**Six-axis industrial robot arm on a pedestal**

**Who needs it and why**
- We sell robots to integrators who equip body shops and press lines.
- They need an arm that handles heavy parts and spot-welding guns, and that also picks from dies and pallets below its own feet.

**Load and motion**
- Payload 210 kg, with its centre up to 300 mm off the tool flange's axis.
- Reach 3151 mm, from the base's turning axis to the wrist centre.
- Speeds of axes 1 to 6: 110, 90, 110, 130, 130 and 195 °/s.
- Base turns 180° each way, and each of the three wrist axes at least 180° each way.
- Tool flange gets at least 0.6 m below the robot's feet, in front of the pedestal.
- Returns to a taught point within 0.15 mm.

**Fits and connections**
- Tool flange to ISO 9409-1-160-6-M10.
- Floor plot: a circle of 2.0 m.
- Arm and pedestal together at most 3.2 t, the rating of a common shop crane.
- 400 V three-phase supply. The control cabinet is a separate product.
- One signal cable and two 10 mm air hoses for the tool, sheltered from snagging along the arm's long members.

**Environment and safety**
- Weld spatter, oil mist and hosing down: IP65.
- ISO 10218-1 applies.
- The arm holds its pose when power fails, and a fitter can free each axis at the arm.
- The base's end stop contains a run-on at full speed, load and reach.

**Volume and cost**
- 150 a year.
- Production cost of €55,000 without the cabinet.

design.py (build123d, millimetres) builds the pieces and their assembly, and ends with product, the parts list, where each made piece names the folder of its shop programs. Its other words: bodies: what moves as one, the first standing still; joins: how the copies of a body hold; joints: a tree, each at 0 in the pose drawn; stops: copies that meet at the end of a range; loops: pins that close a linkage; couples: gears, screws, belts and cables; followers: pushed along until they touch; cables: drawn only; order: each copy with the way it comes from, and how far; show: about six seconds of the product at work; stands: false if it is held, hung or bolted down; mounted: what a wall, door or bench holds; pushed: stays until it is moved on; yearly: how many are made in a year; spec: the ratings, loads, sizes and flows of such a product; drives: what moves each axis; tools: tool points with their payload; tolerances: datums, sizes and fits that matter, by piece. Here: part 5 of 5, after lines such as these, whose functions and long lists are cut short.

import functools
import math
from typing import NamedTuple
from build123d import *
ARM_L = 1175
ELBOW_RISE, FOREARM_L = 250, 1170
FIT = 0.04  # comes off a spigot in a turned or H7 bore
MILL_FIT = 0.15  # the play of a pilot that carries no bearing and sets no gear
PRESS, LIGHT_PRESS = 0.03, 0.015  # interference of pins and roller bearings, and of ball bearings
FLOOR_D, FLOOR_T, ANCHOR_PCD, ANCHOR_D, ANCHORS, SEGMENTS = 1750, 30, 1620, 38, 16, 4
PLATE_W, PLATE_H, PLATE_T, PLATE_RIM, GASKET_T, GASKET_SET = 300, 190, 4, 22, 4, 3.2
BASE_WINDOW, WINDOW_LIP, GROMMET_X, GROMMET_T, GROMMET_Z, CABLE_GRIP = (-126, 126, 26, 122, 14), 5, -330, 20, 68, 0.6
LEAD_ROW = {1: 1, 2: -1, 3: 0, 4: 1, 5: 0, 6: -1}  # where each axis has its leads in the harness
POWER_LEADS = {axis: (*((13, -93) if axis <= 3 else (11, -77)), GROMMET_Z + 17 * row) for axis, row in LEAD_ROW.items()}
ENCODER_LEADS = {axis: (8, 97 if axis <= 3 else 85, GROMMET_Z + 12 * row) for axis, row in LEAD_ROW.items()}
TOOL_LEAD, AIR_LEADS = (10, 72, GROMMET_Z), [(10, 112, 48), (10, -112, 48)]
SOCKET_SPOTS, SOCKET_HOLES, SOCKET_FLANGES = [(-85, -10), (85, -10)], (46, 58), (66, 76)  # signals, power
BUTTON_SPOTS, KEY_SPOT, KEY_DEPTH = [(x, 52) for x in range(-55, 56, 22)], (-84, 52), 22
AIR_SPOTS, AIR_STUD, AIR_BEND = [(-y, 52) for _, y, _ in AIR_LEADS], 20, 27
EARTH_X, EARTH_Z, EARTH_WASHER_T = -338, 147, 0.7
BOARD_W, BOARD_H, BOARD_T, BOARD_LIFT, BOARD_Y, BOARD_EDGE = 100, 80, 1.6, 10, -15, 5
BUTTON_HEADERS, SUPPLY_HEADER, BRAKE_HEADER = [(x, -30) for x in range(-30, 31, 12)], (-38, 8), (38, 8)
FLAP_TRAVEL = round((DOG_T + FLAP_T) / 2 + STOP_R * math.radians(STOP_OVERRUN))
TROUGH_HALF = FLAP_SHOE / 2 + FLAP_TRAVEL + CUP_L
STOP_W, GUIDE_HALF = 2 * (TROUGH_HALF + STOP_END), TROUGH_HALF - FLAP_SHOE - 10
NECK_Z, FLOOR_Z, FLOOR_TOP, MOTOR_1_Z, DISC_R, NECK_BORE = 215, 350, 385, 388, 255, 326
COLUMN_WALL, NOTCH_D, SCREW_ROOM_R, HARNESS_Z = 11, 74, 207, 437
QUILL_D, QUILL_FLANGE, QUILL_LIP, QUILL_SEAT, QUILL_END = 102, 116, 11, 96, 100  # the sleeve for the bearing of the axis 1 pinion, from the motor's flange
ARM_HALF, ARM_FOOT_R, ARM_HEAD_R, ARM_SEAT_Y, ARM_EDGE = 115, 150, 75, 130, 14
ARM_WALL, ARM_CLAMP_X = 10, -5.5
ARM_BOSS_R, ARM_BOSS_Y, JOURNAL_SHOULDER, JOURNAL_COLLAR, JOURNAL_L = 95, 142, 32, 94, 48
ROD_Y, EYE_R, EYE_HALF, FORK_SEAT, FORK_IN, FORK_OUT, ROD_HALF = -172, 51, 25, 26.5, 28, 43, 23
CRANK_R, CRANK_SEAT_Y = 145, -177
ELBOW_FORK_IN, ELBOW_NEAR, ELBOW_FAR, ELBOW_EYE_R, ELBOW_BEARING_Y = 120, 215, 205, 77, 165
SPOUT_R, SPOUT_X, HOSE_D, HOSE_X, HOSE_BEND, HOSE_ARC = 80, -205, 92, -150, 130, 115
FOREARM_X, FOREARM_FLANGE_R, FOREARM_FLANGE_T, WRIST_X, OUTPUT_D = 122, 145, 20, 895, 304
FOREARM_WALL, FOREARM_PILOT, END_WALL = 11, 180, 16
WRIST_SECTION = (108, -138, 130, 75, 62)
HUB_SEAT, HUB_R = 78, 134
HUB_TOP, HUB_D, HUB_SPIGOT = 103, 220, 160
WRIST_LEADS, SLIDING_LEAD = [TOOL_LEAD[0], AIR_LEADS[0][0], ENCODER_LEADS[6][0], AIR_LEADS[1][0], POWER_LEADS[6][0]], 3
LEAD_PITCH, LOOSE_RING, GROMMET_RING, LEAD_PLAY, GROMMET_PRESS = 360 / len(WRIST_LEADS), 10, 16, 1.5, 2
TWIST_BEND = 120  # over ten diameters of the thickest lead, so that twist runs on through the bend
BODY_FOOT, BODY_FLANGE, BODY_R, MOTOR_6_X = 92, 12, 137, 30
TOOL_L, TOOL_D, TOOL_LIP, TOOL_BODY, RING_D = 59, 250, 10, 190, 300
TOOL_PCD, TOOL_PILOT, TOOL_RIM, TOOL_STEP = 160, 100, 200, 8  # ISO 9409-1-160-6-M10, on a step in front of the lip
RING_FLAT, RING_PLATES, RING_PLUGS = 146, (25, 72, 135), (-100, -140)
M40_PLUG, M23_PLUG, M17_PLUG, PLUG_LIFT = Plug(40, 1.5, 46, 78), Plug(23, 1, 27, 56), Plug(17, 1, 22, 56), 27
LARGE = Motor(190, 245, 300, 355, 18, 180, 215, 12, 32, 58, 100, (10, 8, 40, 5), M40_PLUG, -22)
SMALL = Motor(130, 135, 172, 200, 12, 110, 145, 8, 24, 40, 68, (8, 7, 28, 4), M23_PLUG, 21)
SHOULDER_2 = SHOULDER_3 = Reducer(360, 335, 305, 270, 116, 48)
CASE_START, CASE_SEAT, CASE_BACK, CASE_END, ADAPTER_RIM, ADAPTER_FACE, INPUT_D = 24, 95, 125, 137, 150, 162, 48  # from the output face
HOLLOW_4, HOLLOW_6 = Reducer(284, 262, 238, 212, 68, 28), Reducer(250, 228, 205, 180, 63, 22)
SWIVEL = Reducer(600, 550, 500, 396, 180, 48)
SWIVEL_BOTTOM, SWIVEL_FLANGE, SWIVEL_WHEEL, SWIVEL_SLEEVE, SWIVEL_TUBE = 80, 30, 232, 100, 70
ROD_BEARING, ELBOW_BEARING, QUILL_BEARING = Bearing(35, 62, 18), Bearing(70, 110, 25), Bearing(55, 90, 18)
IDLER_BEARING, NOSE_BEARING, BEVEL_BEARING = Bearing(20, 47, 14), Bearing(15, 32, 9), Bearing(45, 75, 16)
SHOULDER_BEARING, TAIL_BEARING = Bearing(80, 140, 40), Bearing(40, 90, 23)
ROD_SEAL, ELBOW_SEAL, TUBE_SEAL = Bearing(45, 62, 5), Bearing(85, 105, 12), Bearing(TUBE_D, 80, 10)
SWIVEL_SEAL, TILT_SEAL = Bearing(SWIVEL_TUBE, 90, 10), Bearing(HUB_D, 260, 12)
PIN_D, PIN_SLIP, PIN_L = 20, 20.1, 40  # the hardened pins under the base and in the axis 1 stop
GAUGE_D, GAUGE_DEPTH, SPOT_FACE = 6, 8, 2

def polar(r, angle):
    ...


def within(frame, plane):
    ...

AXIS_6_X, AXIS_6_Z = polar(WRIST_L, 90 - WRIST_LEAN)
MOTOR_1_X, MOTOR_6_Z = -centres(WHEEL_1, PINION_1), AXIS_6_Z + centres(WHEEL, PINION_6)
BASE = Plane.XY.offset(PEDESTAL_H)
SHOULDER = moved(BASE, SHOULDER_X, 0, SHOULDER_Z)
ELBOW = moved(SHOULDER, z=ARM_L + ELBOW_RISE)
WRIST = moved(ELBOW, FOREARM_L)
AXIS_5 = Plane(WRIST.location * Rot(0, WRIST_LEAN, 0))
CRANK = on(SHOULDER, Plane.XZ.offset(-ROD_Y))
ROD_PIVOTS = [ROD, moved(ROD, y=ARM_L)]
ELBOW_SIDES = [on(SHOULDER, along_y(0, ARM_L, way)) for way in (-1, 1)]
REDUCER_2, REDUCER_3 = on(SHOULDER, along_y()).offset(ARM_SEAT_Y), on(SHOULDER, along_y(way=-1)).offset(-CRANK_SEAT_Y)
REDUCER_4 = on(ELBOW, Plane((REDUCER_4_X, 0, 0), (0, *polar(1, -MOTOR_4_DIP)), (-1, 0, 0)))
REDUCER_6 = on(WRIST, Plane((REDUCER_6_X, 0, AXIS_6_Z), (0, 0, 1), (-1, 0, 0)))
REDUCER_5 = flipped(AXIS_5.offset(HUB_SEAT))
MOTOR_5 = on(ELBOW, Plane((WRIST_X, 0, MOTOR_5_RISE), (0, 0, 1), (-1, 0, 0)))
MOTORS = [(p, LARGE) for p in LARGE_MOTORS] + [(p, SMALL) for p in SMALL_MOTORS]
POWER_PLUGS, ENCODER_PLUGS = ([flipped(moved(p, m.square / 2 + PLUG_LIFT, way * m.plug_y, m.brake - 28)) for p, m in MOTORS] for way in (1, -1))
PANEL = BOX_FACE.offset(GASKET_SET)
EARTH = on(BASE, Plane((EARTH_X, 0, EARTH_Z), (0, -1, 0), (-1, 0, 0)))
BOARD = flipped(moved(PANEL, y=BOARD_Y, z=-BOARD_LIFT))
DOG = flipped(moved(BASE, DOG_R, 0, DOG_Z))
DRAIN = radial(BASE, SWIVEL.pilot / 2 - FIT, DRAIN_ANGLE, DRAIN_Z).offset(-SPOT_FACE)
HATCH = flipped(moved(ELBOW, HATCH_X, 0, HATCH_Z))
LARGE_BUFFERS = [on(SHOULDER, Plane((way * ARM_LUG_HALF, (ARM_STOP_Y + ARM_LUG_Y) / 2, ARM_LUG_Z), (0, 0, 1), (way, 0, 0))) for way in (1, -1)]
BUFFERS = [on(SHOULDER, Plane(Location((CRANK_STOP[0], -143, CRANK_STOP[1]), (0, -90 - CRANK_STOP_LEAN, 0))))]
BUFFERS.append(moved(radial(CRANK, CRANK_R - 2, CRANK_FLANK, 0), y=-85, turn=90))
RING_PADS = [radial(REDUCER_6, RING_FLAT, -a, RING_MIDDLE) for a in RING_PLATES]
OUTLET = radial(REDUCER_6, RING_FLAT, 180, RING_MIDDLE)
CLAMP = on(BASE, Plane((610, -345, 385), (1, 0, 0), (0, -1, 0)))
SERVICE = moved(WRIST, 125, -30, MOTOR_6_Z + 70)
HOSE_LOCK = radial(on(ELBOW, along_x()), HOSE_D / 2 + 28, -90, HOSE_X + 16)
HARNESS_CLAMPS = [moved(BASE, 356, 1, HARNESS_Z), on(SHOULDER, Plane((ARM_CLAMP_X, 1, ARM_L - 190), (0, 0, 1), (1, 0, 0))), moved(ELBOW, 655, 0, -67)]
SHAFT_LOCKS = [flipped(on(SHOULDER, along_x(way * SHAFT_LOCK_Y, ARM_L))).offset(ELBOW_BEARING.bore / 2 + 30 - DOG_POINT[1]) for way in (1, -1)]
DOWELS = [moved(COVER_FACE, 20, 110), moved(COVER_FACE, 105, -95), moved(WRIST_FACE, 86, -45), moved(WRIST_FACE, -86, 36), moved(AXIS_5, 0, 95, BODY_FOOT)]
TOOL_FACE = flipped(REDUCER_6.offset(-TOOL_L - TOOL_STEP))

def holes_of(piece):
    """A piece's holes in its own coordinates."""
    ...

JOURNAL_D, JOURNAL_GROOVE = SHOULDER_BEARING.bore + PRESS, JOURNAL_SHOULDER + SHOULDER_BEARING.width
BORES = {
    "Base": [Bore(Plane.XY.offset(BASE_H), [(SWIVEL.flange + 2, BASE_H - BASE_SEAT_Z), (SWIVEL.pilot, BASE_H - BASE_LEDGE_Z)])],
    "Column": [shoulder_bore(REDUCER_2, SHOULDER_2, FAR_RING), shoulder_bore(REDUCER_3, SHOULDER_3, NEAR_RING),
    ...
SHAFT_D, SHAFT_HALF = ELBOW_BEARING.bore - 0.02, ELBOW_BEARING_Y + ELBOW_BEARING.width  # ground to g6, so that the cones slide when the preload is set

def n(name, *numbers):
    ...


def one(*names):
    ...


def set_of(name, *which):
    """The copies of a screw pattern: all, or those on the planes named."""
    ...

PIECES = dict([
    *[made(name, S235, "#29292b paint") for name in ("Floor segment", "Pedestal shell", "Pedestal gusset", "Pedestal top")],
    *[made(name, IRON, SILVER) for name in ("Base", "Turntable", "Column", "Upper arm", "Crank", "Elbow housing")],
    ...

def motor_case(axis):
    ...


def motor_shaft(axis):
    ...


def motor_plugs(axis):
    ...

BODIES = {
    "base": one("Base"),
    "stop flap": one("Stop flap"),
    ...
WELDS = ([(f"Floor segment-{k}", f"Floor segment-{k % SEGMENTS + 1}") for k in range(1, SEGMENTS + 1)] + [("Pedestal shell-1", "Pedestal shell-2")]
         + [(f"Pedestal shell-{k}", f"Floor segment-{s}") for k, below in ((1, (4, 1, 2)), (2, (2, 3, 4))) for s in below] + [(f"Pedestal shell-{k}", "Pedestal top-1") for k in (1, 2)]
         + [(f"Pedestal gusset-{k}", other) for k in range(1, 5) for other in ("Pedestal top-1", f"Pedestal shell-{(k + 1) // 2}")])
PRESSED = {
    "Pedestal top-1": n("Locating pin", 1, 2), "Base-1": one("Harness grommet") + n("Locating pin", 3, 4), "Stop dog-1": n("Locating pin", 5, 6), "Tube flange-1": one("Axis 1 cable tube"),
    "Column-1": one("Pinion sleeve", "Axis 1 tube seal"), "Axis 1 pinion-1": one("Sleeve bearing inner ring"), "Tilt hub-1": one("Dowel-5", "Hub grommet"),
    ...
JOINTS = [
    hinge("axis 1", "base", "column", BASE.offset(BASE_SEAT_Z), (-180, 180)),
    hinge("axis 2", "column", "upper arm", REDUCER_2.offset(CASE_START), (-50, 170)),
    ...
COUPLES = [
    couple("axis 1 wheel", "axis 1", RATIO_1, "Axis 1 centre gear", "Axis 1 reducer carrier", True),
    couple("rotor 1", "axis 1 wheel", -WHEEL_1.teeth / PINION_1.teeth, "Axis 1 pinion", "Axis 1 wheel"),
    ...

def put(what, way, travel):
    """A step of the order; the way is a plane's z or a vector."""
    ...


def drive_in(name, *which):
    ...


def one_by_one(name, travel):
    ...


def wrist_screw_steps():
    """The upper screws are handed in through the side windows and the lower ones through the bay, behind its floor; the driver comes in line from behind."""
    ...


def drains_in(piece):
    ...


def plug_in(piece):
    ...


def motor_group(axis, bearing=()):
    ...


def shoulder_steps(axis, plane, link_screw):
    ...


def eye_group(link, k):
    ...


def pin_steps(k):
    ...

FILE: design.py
def hollow_steps(k, axis, plane):
    unit = [f"Axis {axis} {name}-1" for name in ("reducer case", "reducer carrier", "centre gear")]
    wheel = [put("Bevel shim", plane, 30), put("Bevel wheel", plane, 30), *drive_in("Bevel wheel screw")] if axis == 5 else [put(f"Wrist wheel-{k}", plane, 30), *drive_in("Wrist wheel screw", k - 1)]
    return [{"group": f"reducer {axis}", "steps": [{"put": unit}, put(f"Axis {axis} O-ring", plane, 40), *wheel]},
            put(f"@reducer {axis}", plane, -130), *drive_in(f"Axis {axis} case screw"),
            {"group": f"tube {axis}", "steps": [{"put": one(f"Axis {axis} cable tube")}, put(f"Collar O-ring-{k}", plane, -20)]}, put(f"@tube {axis}", plane, -200)]


def rings(name, k=1):
    return [f"{name} bearing inner ring-{k}", f"{name} bearing outer ring-{k}"]


UP, AHEAD = (0, 0, 1), (1, 0, 0)
ORDER = [
    {"put": one("Floor segment")}, *[put(f"Floor segment-{k}", UP, 60) for k in range(2, SEGMENTS + 1)],
    put("Pedestal shell-1", UP, 60), put("Pedestal shell-2", (0, -1, 0), 200), put(n("Pedestal gusset", 1, 2, 3, 4), UP, 450), put("Pedestal top", UP, 60),
    put(n("Locating pin", 1, 2), UP, 30), put(n("Foot shim", 1, 2, 3, 4), UP, 30), put("Base", UP, 60), *drive_in("Foot screw"), put(n("Locating pin", 3, 4), UP, 30), {"put": one("Harness grommet"), "path": [[140, 0, 0], [0, 0, 250]]},
    {"group": "cable tube", "steps": [{"put": one("Tube flange")}, put("Axis 1 cable tube", UP, 20), put("Tube flange O-ring", UP, 330)]},
    {"group": "reducer 1", "steps": [{"put": one("Axis 1 reducer case", "Axis 1 reducer carrier", "Axis 1 centre gear")}, put("Axis 1 wheel", UP, 30), *drive_in("Axis 1 wheel screw"),
                                     put("@cable tube", UP, -330), *drive_in("Axis 1 tube screw")]},
    put("@reducer 1", UP, 180), *drive_in("Axis 1 case screw"), put("Zero block", AHEAD, 30), *drive_in("Zero block screw"),
    put("Stop block", UP, 40), *drive_in("Stop block screw"), {"put": one("Stop flap"), "path": [[0, (TROUGH_HALF + GUIDE_HALF) / 2, 0], [0, 0, 180]]},
    put(n("Crush cup", 1, 2), UP, 60), *drive_in("Crush cup screw"), put("Drain pipe", DRAIN, 100), *plug_in("Drain pipe"), put("Turntable", UP, 200), *drains_in("Turntable"),
    {"group": "dog", "steps": [{"put": one("Stop dog")}, put(n("Locating pin", 5, 6), UP, 30)]},
    {"group": "column", "steps": [{"put": one("Column")}, put("Pinion sleeve", UP, 520), put("@dog", DOG, 30), *drive_in("Dog screw")]},
    put("@column", UP, 200), *drive_in("Column screw"), put("Axis 1 tube seal", UP, 30), *plug_in("Column"), put("Harness clamp-1", UP, 120),
    motor_group(1, rings("Sleeve")), put("@motor 1", UP, 520), *drive_in("Large motor screw", 0),
    eye_group("Rod", 2), eye_group("Crank", 1), {"group": "linkage", "steps": [{"put": ["@rod"]}, put("@crank", AHEAD, 150), *pin_steps(1), put("Buffer-2", BUFFERS[1], 30), *drive_in("Buffer screw", 1), *drains_in("Crank"),
                                                                              put(rings("Shoulder"), CRANK, -60), put("Journal circlip", CRANK, -20)]},
    {"group": "upper arm", "steps": [{"put": one("Upper arm")}, put("Buffer-1", BUFFERS[0], 30), *drive_in("Buffer screw", 0), *drains_in("Upper arm"),
                                     *[put(f"Large buffer-{k}", p, 30) for k, p in enumerate(LARGE_BUFFERS, 1)], *drive_in("Large buffer screw"),
                                     {"put": n("Harness clamp", 2), "path": [[20, 0, 0], [0, 0, 320]]}, put("@linkage", CRANK, 80)]},
    put("@upper arm", UP, 600), *shoulder_steps(2, REDUCER_2, "Arm screw"), *shoulder_steps(3, REDUCER_3, "Crank screw"),
    {"group": "elbow housing", "steps": [{"put": one("Elbow housing")}, *[put(f"Elbow seal-{k}", p, 110) for k, p in enumerate(ELBOW_SIDES, 1)]]},
    put("@elbow housing", UP, 200), *[put(f"Elbow spacer-{k}", p, 110) for k, p in enumerate(ELBOW_SIDES, 1)],
    put("Elbow shaft", ELBOW_SIDES[0], 420), put(n("Shaft set screw", 1, 2), SHAFT_LOCKS[0], 420),
    *[put(n("Elbow bearing cone", k) + n("Elbow bearing cup", k), p, 60) for k, p in enumerate(ELBOW_SIDES, 1)],
    put("Domed cap", ELBOW_SIDES[0], 40), put("Elbow shim", ELBOW_SIDES[1], 40), put("Flat cap", ELBOW_SIDES[1], 40), *drive_in("Elbow cap screw"), *pin_steps(2),
    *hollow_steps(1, 4, REDUCER_4),
    {"group": "idler", "steps": [{"put": one("Idler gear")}, put(rings("Idler", 1), AHEAD, 30), put("Idler shim", AHEAD, -30), put(rings("Idler", 2), AHEAD, -30), put("Idler pin", AHEAD, -60), put("Idler spacer", AHEAD, 30)]},
    put("@idler", AHEAD, -120), put(rings("Nose"), AHEAD, -110), put(n("Dowel", 1, 2), AHEAD, -20),
    {"group": "gear cover", "steps": [{"put": one("Gear cover")}, put("Tube seal-1", AHEAD, 20)]},
    put("@gear cover", AHEAD, -60), put(set_of("Gear cover screw"), AHEAD, -340), motor_group(4), put("@motor 4", AHEAD, -240), *drive_in("Small motor screw", 0),

    put("Hose", AHEAD, -100), put("Hose set screw", HOSE_LOCK, 320), *plug_in("Elbow housing"), *drains_in("Elbow housing"),
    put("Output flange", AHEAD, 30), *drive_in("Axis 4 output screw"),
    {"group": "wrist", "steps": [{"put": one("Wrist housing")}, put(n("Dowel", 3, 4), AHEAD, -20), put("Tube seal-3", AXIS_5, 150), *hollow_steps(3, 5, REDUCER_5), *plug_in("Wrist housing"),
                                 {"group": "bevel pinion", "steps": [{"put": one("Bevel pinion")}, put(rings("Pinion"), MOTOR_5, 170), put("Pinion circlip-1", MOTOR_5, 40), put(rings("Tail"), MOTOR_5, 40), put("Pinion circlip-2", MOTOR_5, 20)]},
                                 put("@bevel pinion", MOTOR_5, 210), put("Housing circlip", MOTOR_5, 20), put("Tilt seal", AXIS_5, 30),
                                 {"group": "tilt hub", "steps": [{"put": one("Tilt hub")}, put("Dowel-5", AXIS_5, 30)]}, put("@tilt hub", AXIS_5, 30), *drive_in("Axis 5 output screw"),
                                 put("Wrist body", AXIS_5, 40), *one_by_one("Wrist body screw", 320), put("Tube seal-2", AHEAD, 130), *hollow_steps(2, 6, REDUCER_6), *drains_in("Wrist body")]},
    {"group": "forearm", "steps": [{"put": one("Forearm")}, put("@wrist", AHEAD, 220), *wrist_screw_steps(), motor_group(5), {"put": ["@motor 5"], "path": [[-SMALL.shaft_l - 20, 0, 0], [0, 0, 220]]},
                                   {"put": set_of("Small motor screw", 2), "path": [[-SMALL.length - 25, 0, 0], [0, 0, 220]]}, put("Forearm clamp", UP, 300)]},
    put("@forearm", AHEAD, 40), *one_by_one("Forearm screw", 50), {"put": one("Hub grommet"), "path": [list(AXIS_5.z_dir * 70), [-120, 0, 45], [0, 0, 200]]},
    motor_group(6, rings("Pinion", 2)), put("@motor 6", AHEAD, -150), *drive_in("Small motor screw", 1),
    {"group": "flange", "steps": [{"put": one("Tool flange")}, put("Flange ring", AHEAD, -70), *drive_in("Flange ring screw"), *[put(f"Blanking plate-{k + 1}", p, 10) for k, p in enumerate(RING_PADS)],
                                  *drive_in("Blanking plate screw"), *plug_in("Flange ring"), put("Outlet", OUTLET, 20)]},
    put("@flange", AHEAD, 30), *drive_in("Axis 6 output screw"),
    *[put(motor_plugs(axis), POWER_PLUGS[axis - 1], 14) for axis in range(1, 7)],
    put("Cable clamp", CLAMP, 20), put("Service socket", SERVICE, 20), *drive_in("Clamp screw"), put("Toothed washer", EARTH, 80), put("Earth lug", EARTH, 80), put("Earth screw", EARTH, 90), put("Hatch cover", HATCH, 20), *drive_in("Hatch screw"),
    {"group": "panel", "steps": [{"put": one("Connector plate")}, put(one("Socket", "Power socket"), PANEL, 40), *drive_in("Socket screw"), put(n("Brake button", *range(1, 7)) + one("Key switch"), PANEL, 30), put(n("Air coupling", 1, 2), PANEL, 20), put(n("Coupling nut", 1, 2), PANEL, -20),
                                 put(n("Hose elbow", 1, 2), PANEL, -20), put(n("Board post", 1, 2, 3, 4), BOARD, 20), put("Brake board", BOARD, 30), *drive_in("Board screw")]},
    put("Panel gasket", PANEL, 20), put("@panel", PANEL, 60), *drive_in("Panel screw"),
]


# ================================================================ Cables
class Stay(NamedTuple):
    """A corner of a cable's way, on the body that carries it."""

    body: str
    at: Vector
    bend: float = 0


def stays(body, frame, *spots):
    return [Stay(body, frame.from_local_coords(tuple(s[:3])), *s[3:]) for s in spots]


def lane(trunk, beside, y):
    """A cable's place in a bundle that lies in the arm's middle plane."""
    ways = [(b.at - a.at).normalized() for a, b in zip(trunk, trunk[1:])]
    shifts = [Vector(-a.Z - b.Z, 0, a.X + b.X) * (beside / (1 + a.dot(b))) for a, b in zip(ways[:1] + ways, ways + ways[-1:])]
    return [s._replace(at=s.at + shift + Vector(0, y, 0)) for s, shift in zip(trunk, shifts)]


def cable(d, way, finish="black rubber"):
    """Straight runs, with a bend of 3.5 diameters or more at each corner."""
    point = lambda s, shift, heading: [s.body, [round(c, 2) for c in s.at + heading * shift], [round(c, 4) for c in heading]]
    headings = [(b.at - a.at).normalized() for a, b in zip(way, way[1:])]
    through = [point(way[0], 0, headings[0])]
    for s, a, b in zip(way[1:], headings, headings[1:]):
        leg = max(s.bend, 3.5 * d) * math.tan(math.radians(a.get_angle(b)) / 2)
        through += [point(s, -leg, a), point(s, leg, b)] if leg > 1 else [point(s, 0, b)]
    return {"d": d, "finish": finish, "through": through + [point(way[-1], 0, headings[-1])]}


def through_grommet(lead):
    return stays("base", BASE, (GROMMET_X - 17, *lead[1:]), (GROMMET_X + GROMMET_T + 17, *lead[1:]))


def from_socket(lead):
    x, y = -lead[1], SOCKET_SPOTS[0][1] + lead[2] - GROMMET_Z
    return stays("base", PANEL, (x, y, PLATE_T - 22), (x, y, -34)) + through_grommet(lead)


def from_coupling(k):
    x, y = AIR_SPOTS[k]
    drop = (BASE.origin.Z + AIR_LEADS[k][2] - PANEL.offset(-AIR_BEND).origin.Z) / PANEL.y_dir.Z
    return stays("base", PANEL, (x, y - 12, -AIR_BEND), (x, drop, -AIR_BEND)) + through_grommet(AIR_LEADS[k])[1:]


def to_plug(axis, plugs, ahead):
    body = ("column", "column", "column", "elbow", "forearm", "wrist")[axis - 1]
    plug = MOTORS[axis - 1][1].plug if plugs is POWER_PLUGS else M17_PLUG
    return stays(body, plugs[axis - 1], (0, 0, plug.length + ahead), (0, 0, plug.length))


def hose_corner(part):
    x, z = polar(HOSE_BEND / math.cos(math.radians(HOSE_ARC / 4)), 90 + part * HOSE_ARC)
    return HOSE_X + x, 0, z - HOSE_BEND, HOSE_BEND - 20


# The harness's middle line, from the base to each link
TO_COLUMN = stays("base", BASE, (-160, 0, 42), (0, 0, 22)) + stays("column", BASE, (0, 0, FLOOR_Z))
TO_ARM_HEAD = (TO_COLUMN + stays("column", BASE, (0, 0, HARNESS_Z), (430, 0, HARNESS_Z, 80)) + stays("upper arm", SHOULDER, (-110, 0, -100, 70), (60, 0, -40, 70), (110, 0, 330, 300), (-25, 0, 680, 300),
                                                                                       (ARM_CLAMP_X, 0, ARM_L - 300, 200), (ARM_CLAMP_X, 0, ARM_L - 155, 80), (-44, 0, ARM_L - 65)))
TO_FOREARM = (TO_ARM_HEAD + stays("elbow", ELBOW, (-62, 0, -ELBOW_RISE), (-238, 0, -ELBOW_RISE), hose_corner(0.75), hose_corner(0.25))
              + stays("forearm", ELBOW, (260, 0, 0, 200), (500, 0, -67, TWIST_BEND)))
# The service loop hangs slack under the bay's floor and over the hatch, and rises into axis 5 in one wide sweep, clear of the tube's mouth
SERVICE_LOOP = (stays("forearm", HARNESS_CLAMPS[2], *[(x, 0, z, TWIST_BEND) for x, z in ((-45, 0), (15, 0), (120, -41), (240, 3))])
                + stays("forearm", AXIS_5, (0, 0, -128, TWIST_BEND)))
THROUGH_HUB = stays("wrist", AXIS_5, (0, 0, HUB_SEAT), (0, 0, HUB_TOP))


def wrist_lane(k):
    """One of the five leads that pass axis 5. Nothing grips or ties them from the upper arm's clamp to the hub's grommet, so axes 4 and 5 twist them over the whole forearm."""
    return lane(SERVICE_LOOP + THROUGH_HUB, *polar(LOOSE_RING, LEAD_PITCH * k))[:len(SERVICE_LOOP)] + lane(THROUGH_HUB, *polar(GROMMET_RING, LEAD_PITCH * k))


# From the harness to each motor's plugs: power with brake, then encoder with thermistor
BRANCHES = {
    1: (TO_COLUMN, stays("column", BASE, (-13, -17, 450), (-22, -122, 470)) + to_plug(1, POWER_PLUGS, 112), stays("column", BASE, (-9, 22, 520), (-28, -122, 504)) + to_plug(1, ENCODER_PLUGS, 100)),
    2: (TO_COLUMN, stays("column", BASE, (13, -17, 490), (172, 110, 456), (172, 240, 456), (608, 240, 407), (608, 430, 407)) + to_plug(2, POWER_PLUGS, 50),
        stays("column", BASE, (9, 22, 445), (172, 130, 430), (172, 258, 430), (584, 258, 407), (584, 448, 407)) + to_plug(2, ENCODER_PLUGS, 50)),
    3: (TO_COLUMN, stays("column", BASE, (0, -17, 455), (84, -130, 420), (84, -278, 420), (468, -278, 426), (522, -362, 420), (566, -358, 372), (670, -358, 372)) + to_plug(3, POWER_PLUGS, 78),
        stays("column", BASE, (0, 22, 505), (66, -118, 436), (66, -278, 436), (464, -278, 449), (524, -376, 444), (570, -358, 398), (690, -358, 398)) + to_plug(3, ENCODER_PLUGS, 100)),
    4: (TO_ARM_HEAD, stays("elbow", ELBOW, (-72, -6, -255), (-160, 0, -245)) + to_plug(4, POWER_PLUGS, 113), stays("elbow", ELBOW, (-70, 14, -255), (-140, 20, -245)) + to_plug(4, ENCODER_PLUGS, 133)),
    5: (TO_FOREARM, stays("forearm", ELBOW, (622, -52, -68), (622, -52, 174), (800, -60, 174), (882, -60, 145)) + to_plug(5, POWER_PLUGS, 75),
        stays("forearm", ELBOW, (660, 45, -68), (660, 45, 172), (790, 45, 172), (850, 45, 150)) + to_plug(5, ENCODER_PLUGS, 45)),
    6: (TO_FOREARM, wrist_lane(4) + stays("wrist", WRIST, (78, -12, 118), (110, -84, 162)) + to_plug(6, POWER_PLUGS, 168),
        wrist_lane(2) + stays("wrist", WRIST, (80, 8, 126), (94, -84, 172)) + to_plug(6, ENCODER_PLUGS, 152)),
}


def motor_cables(axis):
    trunk, power, signal = BRANCHES[axis]
    row, d, (y, signal_y) = LEAD_ROW[axis], POWER_LEADS[axis][0], (-17.5, 22) if axis <= 3 else (-5.5, 14)
    return [cable(d, from_socket(POWER_LEADS[axis]) + lane(trunk, row * (d + 0.2), y) + power),
            cable(ENCODER_LEADS[axis][0], from_socket(ENCODER_LEADS[axis]) + lane(trunk, row * 9, signal_y) + signal)]


def wrist_loop(beside, y):
    return (stays("wrist", AXIS_5, (-beside, 0, 182 - 1.5 * beside)) + stays("wrist", WRIST, (-60, -10 + y, 168), (-208 - beside, y - 30, 186, 60), (-208 - beside, y - 30, MOTOR_6_Z + 83, 60))
            + stays("wrist", SERVICE, (-7, y, 13)))


def panel_lead(d, start, end, depth, finish="black rubber"):
    return cable(d, stays("base", PANEL, start, (*start[:2], -depth), (*end[:2], -depth), end), finish)


# The controller stands in a cabinet of its own; its two-channel emergency stop cuts the 400 V drives and the brakes' 24 V, so the springs apply the brakes.
# Rails: Power socket-1 brings 3 x 400 V from six servo amplifiers, the six switched 24 V brake outputs with their common return, and protective earth.
#        Socket-1 brings 5 V 1 A for the encoders, 24 V 6 A for the brake release and 24 V 4 A for the tool.
# Motors 1 to 3: 16 A, 40 A peak, and their brakes, 24 V 1.2 A: one 13 mm cable each (4 x 4 + 2 x 1 mm2) from Power socket-1.
# Motors 4 to 6: 6 A, 18 A peak, and their brakes, 24 V 0.7 A: one 11 mm cable each (4 x 1.5 + 2 x 1 mm2) from Power socket-1.
# Encoders 1 to 6, with the windings' thermistors: one 8 mm screened cable each from Socket-1 to the amplifiers' feedback inputs.
# Brake release: 24 V from Socket-1 through the key switch to the board's J1; only while the key is held on does a button, on J3 to J8, feed its brake through its diode, J2 and the brake's pins in Power socket-1.
#        A two-way 33 V suppressor across each brake quenches its coil, so that the springs close it without delay.
#        In a power cut a battery pack, 24 V 2 A h, plugs into Socket-1 in the cabinet's place; the board joins its return to the brakes'.
# Tool: one signal cable and one air hose end at the service socket on the wrist; the second air hose runs through axis 6 to the outlet.
# The cables and hoses that pass axes 4 and 5 are PUR-sheathed robot types, rated for torsion of +-360 degrees a metre
# Earth: from Power socket-1 to the earth screw on a bare, ground boss in the base, and in each motor cable to its motor and casting.
HEADER_Z = -BOARD_LIFT - BOARD_T
CABLES = [
    *[c for axis in BRANCHES for c in motor_cables(axis)],
    cable(TOOL_LEAD[0], from_socket(TOOL_LEAD) + lane(TO_FOREARM, 10.2, 5) + wrist_lane(0) + wrist_loop(10.2, -13)),
    cable(AIR_LEADS[0][0], from_coupling(0) + lane(TO_FOREARM, 0, 5) + wrist_lane(1) + wrist_loop(0, 13)),
    cable(AIR_LEADS[1][0], from_coupling(1) + lane(TO_FOREARM, -10.2, 5) + wrist_lane(SLIDING_LEAD) + stays("wrist", WRIST, (AXIS_6_X + 12, 3, AXIS_6_Z, TWIST_BEND)) + stays("flange", OUTLET, (0, 0, -RING_FLAT), (0, 0, 66), (0, -40, 66))),
    *[panel_lead(2.5, (x, y, PLATE_T - 13), (pin_x, BOARD_Y - pin_y, HEADER_Z), 40) for (x, y), (pin_x, pin_y) in zip(BUTTON_SPOTS, BUTTON_HEADERS)],
    panel_lead(3, (SOCKET_SPOTS[0][0], 11, PLATE_T - 22), (KEY_SPOT[0] - 4, KEY_SPOT[1], PLATE_T - KEY_DEPTH), 32),
    *[panel_lead(4, start, (pin_x, BOARD_Y - pin_y, HEADER_Z), 48)
      for start, (pin_x, pin_y) in (((KEY_SPOT[0] + 4, KEY_SPOT[1], PLATE_T - KEY_DEPTH), SUPPLY_HEADER), ((SOCKET_SPOTS[1][0] - 18, -1, PLATE_T - 22), BRAKE_HEADER))],
    panel_lead(3, (SOCKET_SPOTS[0][0] + 20, -19, PLATE_T - 22), (SUPPLY_HEADER[0], BOARD_Y - SUPPLY_HEADER[1] - 4, HEADER_Z), 32),  # the return
    cable(4, stays("base", PANEL, (SOCKET_SPOTS[1][0], 15, PLATE_T - 22), (SOCKET_SPOTS[1][0], 15, -44)) + stays("base", EARTH.offset(EARTH_WASHER_T), (55, 0, 3.5), (26, 0, 3.5)), "green plastic"),
]


# Bearing seats, pilots and the bores of pins are held to H7, and seal seats to H8; each dowel is tight in one piece and slides in the other, the second of a pair in a slot
SEATS = {SMALL.pilot, LARGE.pilot, QUILL_D, HUB_SPIGOT, FOREARM_PILOT, SWIVEL.pilot, HOLLOW_4.pilot, HOLLOW_6.pilot, SHOULDER_2.pilot, SHOULDER_2.carrier, SHOULDER_3.pilot, SHOULDER_3.carrier,
         ELBOW_BEARING.bore, ELBOW_BEARING.outside, BEVEL_BEARING.outside, TAIL_BEARING.outside, SHOULDER_BEARING.outside, ROD_BEARING.bore, ROD_SEAL.bore, IDLER_BEARING.bore, ROD_BEARING.outside - PRESS, NOSE_BEARING.outside - LIGHT_PRESS}
BANDS = {d: "H7" for d in SEATS} | {size.outside: "H8" for size in (ELBOW_SEAL, TUBE_SEAL, SWIVEL_SEAL, TILT_SEAL)}
# The turned pieces' fits: diameter, a height on it, and its band
TURNED_FITS = {
    "Turntable": [(NECK_BORE, NECK_Z + 3, "H7")],
    "Tube flange": [(SWIVEL_TUBE - 3, SWIVEL_BOTTOM, "H7")],
    "Axis 1 cable tube": [(SWIVEL_TUBE - 3 + 2 * PRESS, SWIVEL_BOTTOM, "js7")],
    "Pinion sleeve": [(QUILL_D + 2 * PRESS, -20, "js7"), (QUILL_BEARING.outside, 9 - QUILL_SEAT, "H7")],
    **{f"Axis {axis} adapter": [(size.pilot, CASE_BACK + 6, "H7"), (LARGE.pilot, ADAPTER_RIM, "H7")] for axis, size in ((2, SHOULDER_2), (3, SHOULDER_3))},
    "Rod pin": [(ROD_BEARING.bore - 0.02, 0, "js7"), (ROD_SEAL.bore - 0.02, FORK_IN, "js7")],
    "Elbow shaft": [(SHAFT_D, 0, "js6")],
    "Idler pin": [(IDLER_BEARING.bore - 0.02, 0, "js7")],
    "Output flange": [(HOLLOW_4.carrier, 2, "H7"), (FOREARM_PILOT - MILL_FIT, -22, "js8")],
    "Tilt hub": [(HOLLOW_6.carrier, HUB_SEAT - 3, "H7"), (HUB_SPIGOT - FIT, BODY_FOOT + 5, "js7")],
    "Tool flange": [(HOLLOW_6.carrier, 2, "H7"), (TOOL_PILOT, 6 - TOOL_L - TOOL_STEP, "H7"), (TOOL_RIM, -TOOL_L - TOOL_STEP / 2, "h8")],
}


def on_step(b, k=0):
    """A point on a bore's axis, inside one of its steps."""
    return list(b.mouth.offset(-min((b.steps[k - 1][1] if k else 0) + 10, b.steps[k][1] - 2)).origin)


# The column, the links of the parallelogram and the forearm: a point on the face that each seats on, and one in the bore or on the spigot that centres it.
# Seats that lie in line are finished in one holding and tried with one mandrel; their zones keep the links' centres within 0.2 of each other.
DATUMS = {"Column": [[*polar(NECK_BORE / 2 + 40, 90), FLOOR_Z], [0, (NECK_BORE - FIT) / 2, FLOOR_Z - 3]],
          "Upper arm": [[0, ARM_SEAT_Y, -SHOULDER_2.bolt_r], on_step(BORES["Upper arm"][0])],
          "Crank": [[0, -SHOULDER_3.bolt_r, ROD_Y - CRANK_SEAT_Y], on_step(BORES["Crank"][0])],
          "Rod": [[0, -EYE_R + 12, -FORK_OUT], on_step(BORES["Rod"][0])],
          "Elbow housing": [[0, -ELBOW_NEAR - 3, 12 - ELBOW_RISE - ELBOW_EYE_R], on_step(BORES["Elbow housing"][1])],
          "Forearm": [[WRIST_X, 0, WRIST_SECTION[1] + 15], list(within(ELBOW, DOWELS[2]).offset(4).origin)]}
ZONES = {d: 0.05 for d in (SHOULDER_2.pilot, SHOULDER_3.pilot, SHOULDER_BEARING.outside, ROD_BEARING.outside - PRESS, ELBOW_BEARING.bore)} | {ELBOW_BEARING.outside: 0.025, ROD_BEARING.bore: 0.07, ROD_SEAL.bore: 0.07, QUILL_D: 0.1}
ROD_ZONE = 0.16
# The gear cover's dowels keep the axis 4 pinion in line. The wrist's set no bearing or gear, and calibration takes up their error.
DOWEL_ZONES = {"Elbow housing": 0.06, "Forearm": 0.2, "Wrist housing": 0.12}
SPIGOTS = {"Column": [{"at": DATUMS["Column"][1], "size": "h7", "ra": 1.6}],
           "Crank": [{"at": [JOURNAL_D / 2, 0, -JOURNAL_SHOULDER - 20], "size": "h5", "position": 0.03, "ra": 0.8}]}


def tolerances(piece):
    bored = [{"at": on_step(b, k), "d": d, "size": BANDS[d], "ra": 1.6, **({"position": ROD_ZONE if piece == "Rod" else ZONES[d]} if piece in DATUMS and d in ZONES else {})}
             for b in BORES.get(piece, []) for k, (d, _) in enumerate(b.steps) if d in BANDS]
    zones = {GAUGE_D: 0.15, PIN_D: 0.08}
    reamed = [{"at": list(h.mouth.offset(-4).origin), "d": h.d, "size": "H7", "position": zones.get(round(h.d), DOWEL_ZONES.get(piece, 0.035))}
              for h in holes_of(piece) if h.kind == "ream"]
    fitted = [{"at": [0, 0, z], "d": d, "size": band, "ra": 1.6} for d, z, band in TURNED_FITS.get(piece, [])]
    return {"general": "ISO 2768-mK", **({"datums": DATUMS[piece]} if piece in DATUMS else {}), "features": bored + reamed + fitted + SPIGOTS.get(piece, [])}


TOLERANCES = {piece: tolerances(piece) for piece in (*BORES, *TURNED_FITS, "Pedestal top", "Stop block", "Stop dog")}

product = {
    "name": "Six-axis industrial shelf robot arm, 210 kg, hollow wrist, on a pedestal",
    "yearly": 150,
    "pieces": PIECES,
    "bodies": BODIES,
    "joins": [[a, b, "weld"] for a, b in WELDS] + [[c, seat, "press"] for seat, copies in PRESSED.items() for c in copies],
    "joints": JOINTS,
    "loops": [{"between": ["rod", "elbow"], "at": list(ROD_PIVOTS[1].origin), "axis": [0, 1, 0]}],
    "couples": COUPLES,
    "followers": [{"joint": "stop flap", "between": ["Stop flap-1", "Stop dog-1"], "pushed": True}],
    "stops": [{"joint": "stop flap", "at": way * FLAP_TRAVEL, "between": ["Stop flap-1", f"Crush cup-{k}"]} for k, way in ((1, -1), (2, 1))],
    "drives": [{"joint": f"axis {axis}", "by": [motor_case(axis)[0], motor_shaft(axis)[0]], "rated": rated, "peak": peak, "speed": speed, "brake": True}
               for axis, rated, peak, speed in ((1, 4900, 12250, 110), (2, 7000, 17500, 90), (3, 5970, 12250, 110), (4, 1315, 2900, 130), (5, 952, 2300, 130), (6, 690, 1700, 195))],
    "tools": [{"on": "Tool flange-1", "at": list(TOOL_FACE.origin), "payload_kg": 210}],
    "cables": CABLES,  # the two air hoses stand among them
    "order": ORDER,
    "tolerances": TOLERANCES,
    "show": [{"move": dict(zip([f"axis {k}" for k in range(1, 7)], pose)), "seconds": seconds}
             for pose, seconds in (((-35, 65, 55, 0, 70, 60), 1.4), ((-35, 95, 60, 0, 70, 150), 0.8), ((0, 30, 10, 60, 0, 60), 1.0), ((70, -20, -35, 130, -130, -90), 1.5), ((0, 0, 0, 0, 0, 0), 1.5))],
    # Sixteen floor anchors, which belong to the building, hold the pedestal
    "stands": False,
    "mounted": n("Floor segment", *range(1, SEGMENTS + 1)),
    "spec": {"grams": 1435000 + 1190000, "volts": 400, "ip": 65, "mates": [["Tool flange-1", f"PCD {TOOL_PCD}"]]},
}
